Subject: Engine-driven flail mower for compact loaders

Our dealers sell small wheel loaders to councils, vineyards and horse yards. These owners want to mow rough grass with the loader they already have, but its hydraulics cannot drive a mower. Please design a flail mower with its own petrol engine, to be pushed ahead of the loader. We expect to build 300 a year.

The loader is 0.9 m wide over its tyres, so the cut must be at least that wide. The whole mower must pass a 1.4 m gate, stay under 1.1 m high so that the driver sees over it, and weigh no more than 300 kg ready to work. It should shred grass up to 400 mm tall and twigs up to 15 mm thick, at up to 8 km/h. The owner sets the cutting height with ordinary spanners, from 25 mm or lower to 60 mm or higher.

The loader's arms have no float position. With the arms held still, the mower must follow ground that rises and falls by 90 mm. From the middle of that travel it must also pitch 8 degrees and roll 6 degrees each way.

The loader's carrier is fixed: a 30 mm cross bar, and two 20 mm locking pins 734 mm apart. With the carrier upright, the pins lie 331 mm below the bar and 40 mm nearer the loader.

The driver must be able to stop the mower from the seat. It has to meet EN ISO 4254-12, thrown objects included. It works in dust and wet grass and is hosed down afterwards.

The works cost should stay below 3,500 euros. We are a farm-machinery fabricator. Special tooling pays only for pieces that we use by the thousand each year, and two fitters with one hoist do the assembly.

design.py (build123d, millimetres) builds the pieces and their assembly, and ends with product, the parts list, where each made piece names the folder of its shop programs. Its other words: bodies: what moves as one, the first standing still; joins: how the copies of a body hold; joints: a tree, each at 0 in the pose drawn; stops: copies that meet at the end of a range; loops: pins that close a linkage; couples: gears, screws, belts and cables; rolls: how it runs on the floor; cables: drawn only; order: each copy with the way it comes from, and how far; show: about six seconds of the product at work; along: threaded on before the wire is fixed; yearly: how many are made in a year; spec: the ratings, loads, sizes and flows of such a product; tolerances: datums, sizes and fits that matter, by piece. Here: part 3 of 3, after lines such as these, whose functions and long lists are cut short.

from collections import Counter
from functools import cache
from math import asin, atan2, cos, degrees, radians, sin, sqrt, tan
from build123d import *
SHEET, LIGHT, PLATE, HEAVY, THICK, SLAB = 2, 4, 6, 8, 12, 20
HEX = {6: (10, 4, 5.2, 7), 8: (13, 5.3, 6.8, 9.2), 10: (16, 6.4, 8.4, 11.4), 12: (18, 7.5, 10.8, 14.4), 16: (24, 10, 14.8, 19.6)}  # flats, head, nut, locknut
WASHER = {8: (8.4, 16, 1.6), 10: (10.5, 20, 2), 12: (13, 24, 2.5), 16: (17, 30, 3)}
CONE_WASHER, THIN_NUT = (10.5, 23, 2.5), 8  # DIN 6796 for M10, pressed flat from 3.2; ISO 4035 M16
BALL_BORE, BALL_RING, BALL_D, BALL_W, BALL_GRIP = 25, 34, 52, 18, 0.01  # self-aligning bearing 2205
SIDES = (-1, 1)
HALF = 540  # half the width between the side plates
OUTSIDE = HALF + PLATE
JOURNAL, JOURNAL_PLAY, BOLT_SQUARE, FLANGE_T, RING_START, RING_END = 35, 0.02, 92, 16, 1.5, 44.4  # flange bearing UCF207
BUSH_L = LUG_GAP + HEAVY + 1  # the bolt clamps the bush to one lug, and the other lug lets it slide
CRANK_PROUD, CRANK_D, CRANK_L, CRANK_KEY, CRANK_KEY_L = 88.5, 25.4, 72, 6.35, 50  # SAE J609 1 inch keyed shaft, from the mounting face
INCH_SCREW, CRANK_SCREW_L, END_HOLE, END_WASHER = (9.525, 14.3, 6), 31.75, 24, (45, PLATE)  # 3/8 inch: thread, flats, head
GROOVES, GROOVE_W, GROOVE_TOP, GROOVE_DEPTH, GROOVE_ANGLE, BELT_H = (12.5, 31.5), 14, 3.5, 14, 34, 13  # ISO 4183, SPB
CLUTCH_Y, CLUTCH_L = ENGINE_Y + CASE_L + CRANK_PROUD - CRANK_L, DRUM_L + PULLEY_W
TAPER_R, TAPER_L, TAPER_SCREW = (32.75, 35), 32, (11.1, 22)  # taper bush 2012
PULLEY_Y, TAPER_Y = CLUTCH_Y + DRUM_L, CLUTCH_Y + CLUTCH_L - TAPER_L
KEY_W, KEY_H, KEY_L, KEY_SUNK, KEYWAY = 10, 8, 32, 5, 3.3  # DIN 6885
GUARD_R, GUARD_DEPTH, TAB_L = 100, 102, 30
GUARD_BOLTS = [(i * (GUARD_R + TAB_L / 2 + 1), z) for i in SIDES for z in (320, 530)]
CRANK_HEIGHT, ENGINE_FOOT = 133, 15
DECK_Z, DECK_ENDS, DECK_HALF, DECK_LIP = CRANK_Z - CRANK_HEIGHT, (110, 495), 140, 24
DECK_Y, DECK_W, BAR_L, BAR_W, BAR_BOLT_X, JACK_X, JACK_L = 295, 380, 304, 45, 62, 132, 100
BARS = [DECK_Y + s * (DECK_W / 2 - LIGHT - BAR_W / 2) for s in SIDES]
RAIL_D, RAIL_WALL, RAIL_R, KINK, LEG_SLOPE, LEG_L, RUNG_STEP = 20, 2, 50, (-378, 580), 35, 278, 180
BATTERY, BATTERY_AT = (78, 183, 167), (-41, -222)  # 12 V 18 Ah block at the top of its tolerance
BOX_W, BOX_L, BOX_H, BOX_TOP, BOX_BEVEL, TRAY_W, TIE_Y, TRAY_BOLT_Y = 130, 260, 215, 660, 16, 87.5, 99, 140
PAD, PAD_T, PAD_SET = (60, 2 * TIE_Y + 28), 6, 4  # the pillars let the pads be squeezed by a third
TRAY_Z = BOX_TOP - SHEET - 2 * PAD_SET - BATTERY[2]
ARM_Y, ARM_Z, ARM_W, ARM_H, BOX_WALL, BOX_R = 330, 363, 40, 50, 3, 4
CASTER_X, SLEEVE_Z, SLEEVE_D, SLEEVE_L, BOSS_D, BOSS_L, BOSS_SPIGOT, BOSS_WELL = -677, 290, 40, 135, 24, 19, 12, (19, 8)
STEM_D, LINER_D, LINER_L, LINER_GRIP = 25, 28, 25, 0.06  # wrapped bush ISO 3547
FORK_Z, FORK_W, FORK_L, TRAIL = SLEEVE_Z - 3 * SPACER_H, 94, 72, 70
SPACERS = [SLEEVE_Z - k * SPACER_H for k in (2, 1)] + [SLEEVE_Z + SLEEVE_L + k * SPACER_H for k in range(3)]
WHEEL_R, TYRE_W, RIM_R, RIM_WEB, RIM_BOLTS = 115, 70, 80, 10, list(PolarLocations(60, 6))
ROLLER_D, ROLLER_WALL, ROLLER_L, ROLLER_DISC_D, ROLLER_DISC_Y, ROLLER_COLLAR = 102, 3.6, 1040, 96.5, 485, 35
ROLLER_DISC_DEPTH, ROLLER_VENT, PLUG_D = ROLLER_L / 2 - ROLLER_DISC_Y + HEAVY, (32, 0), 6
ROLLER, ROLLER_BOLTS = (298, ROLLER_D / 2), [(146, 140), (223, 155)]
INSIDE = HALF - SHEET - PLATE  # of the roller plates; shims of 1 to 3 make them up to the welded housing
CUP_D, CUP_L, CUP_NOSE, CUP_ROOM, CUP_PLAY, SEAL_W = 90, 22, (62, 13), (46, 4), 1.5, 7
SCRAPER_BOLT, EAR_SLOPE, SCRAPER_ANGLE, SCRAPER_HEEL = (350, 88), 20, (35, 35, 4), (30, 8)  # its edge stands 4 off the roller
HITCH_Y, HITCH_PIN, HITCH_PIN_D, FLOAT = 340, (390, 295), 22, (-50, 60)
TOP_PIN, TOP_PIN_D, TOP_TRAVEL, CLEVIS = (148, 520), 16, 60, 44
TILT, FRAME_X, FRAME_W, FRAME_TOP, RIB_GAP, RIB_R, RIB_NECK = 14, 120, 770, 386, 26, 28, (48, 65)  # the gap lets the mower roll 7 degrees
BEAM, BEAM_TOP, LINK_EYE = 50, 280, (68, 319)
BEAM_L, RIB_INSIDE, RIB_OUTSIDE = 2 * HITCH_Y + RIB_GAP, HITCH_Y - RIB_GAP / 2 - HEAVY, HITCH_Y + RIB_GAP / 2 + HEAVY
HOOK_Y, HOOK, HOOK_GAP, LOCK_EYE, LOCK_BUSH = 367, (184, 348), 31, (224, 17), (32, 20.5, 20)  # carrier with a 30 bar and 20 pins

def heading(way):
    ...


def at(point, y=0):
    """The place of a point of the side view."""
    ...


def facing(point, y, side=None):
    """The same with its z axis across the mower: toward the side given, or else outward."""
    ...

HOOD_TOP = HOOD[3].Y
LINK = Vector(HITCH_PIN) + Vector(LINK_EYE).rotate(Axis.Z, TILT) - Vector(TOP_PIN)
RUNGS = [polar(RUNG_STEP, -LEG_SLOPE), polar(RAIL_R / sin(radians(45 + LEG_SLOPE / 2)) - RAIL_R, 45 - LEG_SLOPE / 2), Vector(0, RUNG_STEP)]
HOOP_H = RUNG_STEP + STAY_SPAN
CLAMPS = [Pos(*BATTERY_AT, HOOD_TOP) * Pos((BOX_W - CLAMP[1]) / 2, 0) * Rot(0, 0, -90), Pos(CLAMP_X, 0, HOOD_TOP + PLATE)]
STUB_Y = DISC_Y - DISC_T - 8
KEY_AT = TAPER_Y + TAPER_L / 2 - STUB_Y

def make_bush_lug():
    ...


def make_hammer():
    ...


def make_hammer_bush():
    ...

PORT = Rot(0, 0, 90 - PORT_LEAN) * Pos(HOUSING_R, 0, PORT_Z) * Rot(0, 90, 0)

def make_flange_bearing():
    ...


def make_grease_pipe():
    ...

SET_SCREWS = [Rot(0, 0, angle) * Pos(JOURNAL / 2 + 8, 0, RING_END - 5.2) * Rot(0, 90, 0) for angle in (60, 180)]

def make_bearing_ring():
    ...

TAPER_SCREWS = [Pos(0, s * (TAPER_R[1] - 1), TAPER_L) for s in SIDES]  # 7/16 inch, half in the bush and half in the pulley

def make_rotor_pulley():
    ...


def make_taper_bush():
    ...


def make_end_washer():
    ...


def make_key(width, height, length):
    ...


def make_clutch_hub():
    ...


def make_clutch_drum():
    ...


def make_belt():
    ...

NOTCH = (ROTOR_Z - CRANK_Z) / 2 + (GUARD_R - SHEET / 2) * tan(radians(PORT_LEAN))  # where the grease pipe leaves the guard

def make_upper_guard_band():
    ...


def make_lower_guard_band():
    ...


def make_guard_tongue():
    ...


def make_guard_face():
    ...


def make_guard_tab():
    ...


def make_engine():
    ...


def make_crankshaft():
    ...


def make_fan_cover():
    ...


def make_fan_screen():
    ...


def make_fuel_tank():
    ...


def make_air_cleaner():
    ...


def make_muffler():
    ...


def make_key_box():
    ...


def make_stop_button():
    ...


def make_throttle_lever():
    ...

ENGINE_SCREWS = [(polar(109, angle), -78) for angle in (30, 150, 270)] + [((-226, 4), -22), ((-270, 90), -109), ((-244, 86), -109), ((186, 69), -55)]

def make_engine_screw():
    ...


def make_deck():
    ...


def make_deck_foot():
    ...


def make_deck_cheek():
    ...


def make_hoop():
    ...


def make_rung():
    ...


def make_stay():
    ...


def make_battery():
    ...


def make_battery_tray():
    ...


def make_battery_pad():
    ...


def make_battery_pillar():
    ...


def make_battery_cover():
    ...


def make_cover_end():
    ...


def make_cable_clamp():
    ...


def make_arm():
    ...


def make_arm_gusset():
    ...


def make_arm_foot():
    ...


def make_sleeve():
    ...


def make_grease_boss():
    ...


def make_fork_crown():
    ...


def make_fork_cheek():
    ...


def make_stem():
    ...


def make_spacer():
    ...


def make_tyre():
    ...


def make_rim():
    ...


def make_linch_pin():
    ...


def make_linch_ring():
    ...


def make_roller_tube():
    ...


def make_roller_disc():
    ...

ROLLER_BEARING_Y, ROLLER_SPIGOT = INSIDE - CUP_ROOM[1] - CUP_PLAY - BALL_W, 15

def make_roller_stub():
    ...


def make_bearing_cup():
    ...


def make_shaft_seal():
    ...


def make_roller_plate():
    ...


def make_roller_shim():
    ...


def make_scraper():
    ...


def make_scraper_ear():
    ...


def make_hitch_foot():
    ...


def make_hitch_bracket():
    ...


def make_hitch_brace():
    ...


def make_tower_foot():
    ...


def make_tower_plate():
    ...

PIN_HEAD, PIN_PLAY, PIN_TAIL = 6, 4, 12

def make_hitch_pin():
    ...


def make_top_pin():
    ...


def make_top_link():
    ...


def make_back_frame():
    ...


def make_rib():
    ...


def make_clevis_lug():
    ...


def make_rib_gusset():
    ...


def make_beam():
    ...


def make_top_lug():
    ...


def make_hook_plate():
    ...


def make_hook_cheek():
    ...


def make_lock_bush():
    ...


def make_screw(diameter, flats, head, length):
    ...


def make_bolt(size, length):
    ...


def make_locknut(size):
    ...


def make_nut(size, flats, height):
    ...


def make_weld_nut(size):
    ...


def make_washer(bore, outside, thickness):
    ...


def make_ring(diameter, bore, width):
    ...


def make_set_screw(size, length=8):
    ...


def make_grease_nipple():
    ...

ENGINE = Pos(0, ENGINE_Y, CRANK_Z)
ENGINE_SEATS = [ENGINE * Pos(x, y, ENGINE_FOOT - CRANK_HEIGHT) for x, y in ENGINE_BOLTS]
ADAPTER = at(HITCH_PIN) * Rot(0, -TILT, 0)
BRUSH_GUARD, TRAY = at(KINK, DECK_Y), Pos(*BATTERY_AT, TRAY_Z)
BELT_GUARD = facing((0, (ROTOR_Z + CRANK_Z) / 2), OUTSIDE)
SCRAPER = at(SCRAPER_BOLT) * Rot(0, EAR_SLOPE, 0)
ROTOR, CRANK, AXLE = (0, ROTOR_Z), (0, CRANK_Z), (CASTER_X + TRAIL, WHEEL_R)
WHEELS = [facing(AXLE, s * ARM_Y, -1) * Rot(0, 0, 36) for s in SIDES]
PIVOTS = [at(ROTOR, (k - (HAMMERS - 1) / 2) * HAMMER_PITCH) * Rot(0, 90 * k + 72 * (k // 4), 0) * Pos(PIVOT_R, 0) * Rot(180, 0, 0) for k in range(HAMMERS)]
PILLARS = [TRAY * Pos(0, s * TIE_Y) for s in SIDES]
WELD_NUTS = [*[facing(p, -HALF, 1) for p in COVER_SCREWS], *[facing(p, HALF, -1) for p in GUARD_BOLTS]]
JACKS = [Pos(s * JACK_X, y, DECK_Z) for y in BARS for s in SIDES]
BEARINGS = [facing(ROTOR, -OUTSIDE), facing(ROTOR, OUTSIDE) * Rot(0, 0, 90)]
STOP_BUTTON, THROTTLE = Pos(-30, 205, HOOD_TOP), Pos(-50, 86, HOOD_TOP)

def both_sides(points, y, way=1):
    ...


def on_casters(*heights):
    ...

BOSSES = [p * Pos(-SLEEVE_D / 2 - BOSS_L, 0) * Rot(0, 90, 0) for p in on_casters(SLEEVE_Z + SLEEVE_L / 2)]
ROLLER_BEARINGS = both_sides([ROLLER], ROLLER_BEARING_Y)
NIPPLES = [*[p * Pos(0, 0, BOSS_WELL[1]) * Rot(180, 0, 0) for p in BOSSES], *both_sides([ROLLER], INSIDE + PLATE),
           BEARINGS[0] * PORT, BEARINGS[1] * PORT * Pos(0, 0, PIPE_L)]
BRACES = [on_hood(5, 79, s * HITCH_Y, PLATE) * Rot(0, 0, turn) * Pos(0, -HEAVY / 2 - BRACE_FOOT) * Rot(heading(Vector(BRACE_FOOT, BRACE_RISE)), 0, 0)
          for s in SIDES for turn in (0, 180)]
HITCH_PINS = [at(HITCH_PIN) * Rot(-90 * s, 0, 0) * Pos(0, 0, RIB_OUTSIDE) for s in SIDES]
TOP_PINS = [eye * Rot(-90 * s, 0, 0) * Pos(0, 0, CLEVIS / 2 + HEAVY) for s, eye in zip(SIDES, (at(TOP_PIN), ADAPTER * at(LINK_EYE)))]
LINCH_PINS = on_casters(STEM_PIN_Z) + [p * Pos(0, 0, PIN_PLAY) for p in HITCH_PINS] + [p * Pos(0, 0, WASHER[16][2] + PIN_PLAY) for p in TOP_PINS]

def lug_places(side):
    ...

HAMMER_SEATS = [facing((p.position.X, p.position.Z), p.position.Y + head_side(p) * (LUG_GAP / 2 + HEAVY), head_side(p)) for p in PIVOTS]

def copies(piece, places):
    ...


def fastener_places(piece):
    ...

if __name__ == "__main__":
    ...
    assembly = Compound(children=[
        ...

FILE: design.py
        *copies(make_bush_lug(), lug_places(-1)),  # Bush lug
        *copies(make_hammer(), PIVOTS),  # Hammer
        *copies(make_hammer_bush(), [p * Pos(0, 0, -HEAVY - BUSH_L) for p in HAMMER_SEATS]),  # Hammer bush
        *copies(make_flange_bearing(), BEARINGS),  # Flange bearing
        BEARINGS[1] * PORT * make_grease_pipe(),  # Grease pipe-1
        *copies(make_bearing_ring(), both_sides([ROTOR], OUTSIDE)),  # Bearing ring
        *copies(make_set_screw(8), [side * p for side in both_sides([ROTOR], OUTSIDE) for p in SET_SCREWS]),  # Set screw

        facing(ROTOR, PULLEY_Y) * make_rotor_pulley(),  # Rotor pulley-1
        facing(ROTOR, TAPER_Y) * make_taper_bush(),  # Taper bush-1
        *copies(make_set_screw(*TAPER_SCREW), [facing(ROTOR, TAPER_Y) * p for p in TAPER_SCREWS]),  # Taper screw
        facing(ROTOR, STUB_Y) * Pos(JOURNAL / 2 - KEY_SUNK, 0, KEY_AT) * make_key(KEY_W, KEY_H, KEY_L),  # Pulley key-1
        facing(CRANK, CLUTCH_Y) * Pos((CRANK_D - CRANK_KEY) / 2, 0, CRANK_L / 2) * make_key(CRANK_KEY, CRANK_KEY, CRANK_KEY_L),  # Clutch key-1
        facing(CRANK, CLUTCH_Y) * make_clutch_hub(),  # Clutch hub-1
        facing(CRANK, CLUTCH_Y) * make_clutch_drum(),  # Clutch drum-1
        facing(CRANK, CLUTCH_Y + CLUTCH_L) * make_end_washer(),  # End washer-1
        facing(CRANK, CLUTCH_Y + CLUTCH_L + PLATE) * make_screw(*INCH_SCREW, CRANK_SCREW_L),  # Crank screw-1
        *copies(make_belt(), [facing((0, 0), PULLEY_Y + y, -1) for y in GROOVES]),  # Belt

        BELT_GUARD * make_lower_guard_band(),  # Lower guard band-1
        BELT_GUARD * Rot(0, 0, 180) * make_upper_guard_band(),  # Upper guard band-1
        BELT_GUARD * Pos(SHEET + 1.5 + LIGHT / 2 - GUARD_R, NOTCH) * make_guard_tongue(),  # Guard tongue-1
        BELT_GUARD * Pos(0, 0, GUARD_DEPTH) * make_guard_face(),  # Guard face-1
        *copies(make_guard_tab(), [facing((0, z), OUTSIDE) * Rot(0, 0, 180 * (x > 0)) for x, z in GUARD_BOLTS]),  # Guard tab

        ENGINE * make_engine(),  # Engine-1
        facing(CRANK, CLUTCH_Y) * make_crankshaft(),  # Crankshaft-1
        ENGINE * make_fan_cover(),  # Fan cover-1
        ENGINE * facing((0, 0), -75) * make_fan_screen(),  # Fan screen-1
        ENGINE * make_fuel_tank(),  # Fuel tank-1
        ENGINE * make_air_cleaner(),  # Air cleaner-1

        ENGINE * make_muffler(),  # Muffler-1
        ENGINE * make_key_box(),  # Key box-1
        *copies(make_engine_screw(), [ENGINE * facing(*seat) for seat in ENGINE_SCREWS]),  # Engine screw
        STOP_BUTTON * make_stop_button(),  # Stop button-1
        THROTTLE * make_throttle_lever(),  # Throttle lever-1
        Pos(0, 0, DECK_Z) * make_deck(),  # Deck-1
        *copies(make_weld_nut(10), [p * Pos(0, 0, -ENGINE_FOOT - PLATE) * Rot(180, 0, 0) for p in ENGINE_SEATS]),  # Deck nut
        *copies(make_deck_foot(), [Pos(0, y, HOOD_TOP) for y in BARS]),  # Deck foot
        *copies(make_deck_cheek(), [Pos(0, DECK_Y + s * (DECK_W - LIGHT) / 2) for s in SIDES]),  # Deck cheek
        *copies(make_bolt(16, JACK_L), [p * Pos(0, 0, HOOD_TOP - DECK_Z) * Rot(180, 0, 0) for p in JACKS]),  # Jack screw, thread lock
        *copies(make_nut(16, HEX[16][0], THIN_NUT), [p * Pos(0, 0, -PLATE - WASHER[16][2] - THIN_NUT) for p in JACKS]),  # Jack nut
        *copies(make_washer(*WASHER[16]), [p * Pos(0, 0, z) for z in (-PLATE - WASHER[16][2], 0) for p in JACKS]),  # Jack washer
        *copies(make_locknut(16), [p * Pos(0, 0, WASHER[16][2]) for p in JACKS]),  # Jack locknut
        BRUSH_GUARD * make_hoop(),  # Hoop-1
        *copies(make_rung(), [BRUSH_GUARD * at(p) * Rot(0, (LEG_SLOPE - 90) * (1 - k / 2), 90) for k, p in enumerate(RUNGS)]),  # Rung
        *copies(make_stay(), [BRUSH_GUARD * at((a + b) / 2) * Rot(90, 0, heading(b - a)) for a, b in zip(RUNGS, RUNGS[1:] + [Vector(0, HOOP_H)])]),  # Stay
        Pos(*BATTERY_AT, HOOD_TOP) * make_battery_tray(),  # Battery tray-1
        *copies(make_weld_nut(8), WELD_NUTS),  # Weld nut
        TRAY * Pos(0, 0, PAD_SET) * make_battery(),  # Battery-1
        *copies(make_battery_pad(), [Pos(*BATTERY_AT, z) for z in (TRAY_Z, BOX_TOP - SHEET - PAD_T)]),  # Battery pad
        *copies(make_battery_pillar(), PILLARS),  # Battery pillar
        *copies(make_cable_clamp(), CLAMPS),  # Cable clamp
        Pos(*BATTERY_AT, BOX_TOP) * make_battery_cover(),  # Battery cover-1
        *copies(make_cover_end(), [Pos(*BATTERY_AT, BOX_TOP) * Pos(s * (BOX_W - SHEET) / 2, 0) for s in SIDES]),  # Cover end

        *copies(make_arm_foot(), [Pos(0, s * ARM_Y) for s in SIDES]),  # Arm foot
        *copies(make_arm(), [Pos(0, s * ARM_Y) for s in SIDES]),  # Arm
        *copies(make_arm_gusset(), [Pos(0, s * ARM_Y + k * (ARM_W / 2 - BOX_R - LIGHT / 2)) for s in SIDES for k in SIDES]),  # Arm gusset
        *copies(make_sleeve(), on_casters(SLEEVE_Z)),  # Sleeve
        *copies(make_grease_boss(), BOSSES),  # Grease boss
        *copies(make_grease_nipple(), NIPPLES),  # Grease nipple
        *copies(make_ring(LINER_D + LINER_GRIP, STEM_D, LINER_L), on_casters(SLEEVE_Z + 1, SLEEVE_Z + SLEEVE_L - LINER_L - 1)),  # Sleeve bush
        *copies(make_fork_crown(), on_casters(FORK_Z)),  # Fork crown
        *copies(make_fork_cheek(), [p * Pos(0, s * (FORK_W - PLATE) / 2) for p in on_casters(FORK_Z) for s in SIDES]),  # Fork cheek
        *copies(make_stem(), on_casters(FORK_Z - PLATE)),  # Stem
        *copies(make_spacer(), on_casters(*SPACERS)),  # Spacer
        *copies(make_tyre(), WHEELS),  # Tyre
        *copies(make_rim(), WHEELS),  # Rim
        *copies(make_rim(), [p * Rot(180, 0, 0) for p in WHEELS]),  # Back rim
        *copies(make_bolt(8, 25), [wheel * p * Pos(0, 0, RIM_WEB / 2) for wheel in WHEELS for p in RIM_BOLTS]),  # Rim bolt
        *copies(make_locknut(8), [wheel * p * Rot(180, 0, 0) * Pos(0, 0, RIM_WEB / 2) for wheel in WHEELS for p in RIM_BOLTS]),  # Rim nut
        *copies(make_ring(24, 16.2, FORK_W - 2 * PLATE), [p * Pos(0, 0, PLATE - FORK_W / 2) for p in WHEELS]),  # Wheel sleeve

        facing(ROLLER, -ROLLER_L / 2, 1) * make_roller_tube(),  # Roller tube-1
        *copies(make_roller_disc(), both_sides([ROLLER], ROLLER_DISC_Y - HEAVY)),  # Roller disc
        *copies(make_set_screw(PLUG_D), [p * Pos(ROLLER_VENT) for p in both_sides([ROLLER], ROLLER_DISC_Y)]),  # Vent plug, thread sealant
        *copies(make_roller_stub(), both_sides([ROLLER], ROLLER_DISC_Y - ROLLER_SPIGOT)),  # Roller stub
        *copies(make_ring(BALL_RING, BALL_BORE, BALL_W), ROLLER_BEARINGS),  # Roller inner ring
        *copies(make_ring(BALL_D, BALL_RING + 0.2, BALL_W), ROLLER_BEARINGS),  # Roller outer ring
        *copies(make_shaft_seal(), both_sides([ROLLER], INSIDE - CUP_L - CUP_NOSE[1] + 1 + SEAL_W, -1)),  # Shaft seal
        *copies(make_bearing_cup(), both_sides([ROLLER], INSIDE, -1)),  # Bearing cup
        *copies(make_roller_plate(), [Pos(0, s * (INSIDE + PLATE / 2)) for s in SIDES]),  # Roller plate
        *copies(make_roller_shim(), [Pos(0, s * (HALF - SHEET / 2)) for s in SIDES]),  # Roller shim
        *copies(make_scraper_ear(), [SCRAPER * Pos(0, s * (INSIDE - HEAVY / 2)) for s in SIDES]),  # Scraper ear
        SCRAPER * at(SCRAPER_HEEL) * Rot(0, 180 - 2 * EAR_SLOPE, 0) * make_scraper(),  # Scraper-1

        *copies(make_hitch_foot(), [Pos(0, s * HITCH_Y) for s in SIDES]),  # Hitch foot
        *copies(make_hitch_bracket(), [Pos(0, s * HITCH_Y) for s in SIDES]),  # Hitch bracket
        *copies(make_hitch_brace(), BRACES),  # Hitch brace
        Pos() * make_tower_foot(),  # Tower foot-1
        *copies(make_tower_plate(), [Pos(0, s * (CLEVIS + HEAVY) / 2) for s in SIDES]),  # Tower plate
        at(Vector(TOP_PIN) + LINK / 2) * Rot(0, -heading(LINK), 0) * make_top_link(),  # Top link-1
        *copies(make_top_pin(), [p * Pos(0, 0, -CLEVIS - 2 * HEAVY - PIN_HEAD) for p in TOP_PINS]),  # Top pin
        *copies(make_washer(*WASHER[16]), TOP_PINS),  # Top pin washer
        *copies(make_hitch_pin(), [p * Pos(0, 0, -RIB_GAP - 2 * HEAVY - PIN_HEAD) for p in HITCH_PINS]),  # Hitch pin
        *copies(make_linch_pin(), LINCH_PINS),  # Linch pin
        *copies(make_linch_ring(), LINCH_PINS),  # Linch ring
        ADAPTER * make_back_frame(),  # Back frame-1
        *copies(make_rib(), [ADAPTER * Pos(0, s * (RIB_OUTSIDE - HEAVY / 2)) for s in SIDES]),  # Rib
        *copies(make_clevis_lug(), [ADAPTER * Pos(0, s * (RIB_INSIDE + HEAVY / 2)) for s in SIDES]),  # Clevis lug
        *copies(make_rib_gusset(), [ADAPTER * Pos(FRAME_X, s * RIB_OUTSIDE, -18) * Rot(90 - 90 * s, 0, 0) for s in SIDES]),  # Rib gusset
        ADAPTER * Pos(FRAME_X - BEAM / 2, 0, BEAM_TOP - BEAM / 2) * make_beam(),  # Beam-1
        *copies(make_top_lug(), [ADAPTER * Pos(0, s * (CLEVIS + HEAVY) / 2) for s in SIDES]),  # Top lug
        *copies(make_hook_plate(), [ADAPTER * Pos(0, s * HOOK_Y) for s in SIDES]),  # Hook plate
        *copies(make_hook_cheek(), [ADAPTER * Pos(0, s * (HOOK_Y - (HEAVY + SLAB) / 2)) for s in SIDES]),  # Hook cheek
        *copies(make_lock_bush(), [ADAPTER * p for p in both_sides([LOCK_EYE], HOOK_Y - LOCK_BUSH[2] / 2)]),  # Lock bush

        *copies(make_bolt(8, 20), fastener_places("Screw M8x20")),  # Screw M8x20, nylon patch
        *copies(make_bolt(10, 30), fastener_places("Screw M10x30")),  # Screw M10x30, nylon patch
        *copies(make_bolt(12, 25), fastener_places("Screw M12x25")),  # Screw M12x25, nylon patch
        *copies(make_bolt(12, 40), fastener_places("Screw M12x40")),  # Screw M12x40, nylon patch
        *copies(make_bolt(6, 45), fastener_places("Bolt M6x45")),  # Bolt M6x45
        *copies(make_bolt(6, 50), fastener_places("Bolt M6x50")),  # Bolt M6x50
        *copies(make_bolt(10, 30), fastener_places("Bolt M10x30")),  # Bolt M10x30
        *copies(make_bolt(10, 35), fastener_places("Bolt M10x35")),  # Bolt M10x35
        *copies(make_bolt(12, 30), fastener_places("Bolt M12x30")),  # Bolt M12x30
        *copies(make_bolt(12, 40), fastener_places("Bolt M12x40")),  # Bolt M12x40
        *copies(make_bolt(12, 80), fastener_places("Bolt M12x80")),  # Bolt M12x80
        *copies(make_bolt(16, 120), fastener_places("Bolt M16x120")),  # Bolt M16x120
        *copies(make_washer(*WASHER[8]), fastener_places("Washer M8")),  # Washer M8
        *copies(make_washer(*WASHER[10]), fastener_places("Washer M10")),  # Washer M10
        *copies(make_washer(*WASHER[12]), fastener_places("Washer M12")),  # Washer M12
        *copies(make_washer(*WASHER[16]), fastener_places("Washer M16")),  # Washer M16
        *copies(make_washer(*CONE_WASHER), fastener_places("Cone washer M10")),  # Cone washer M10
        *copies(make_washer(*WASHER[12]), fastener_places("Washer 300 HV M12")),  # Washer 300 HV M12
        *copies(make_locknut(12), fastener_places("Hammer nut M12")),  # Hammer nut M12
        *copies(make_locknut(6), fastener_places("Locknut M6")),  # Locknut M6
        *copies(make_locknut(10), fastener_places("Locknut M10")),  # Locknut M10
        *copies(make_locknut(12), fastener_places("Locknut M12")),  # Locknut M12
        *copies(make_locknut(16), fastener_places("Locknut M16")),  # Locknut M16
    ])
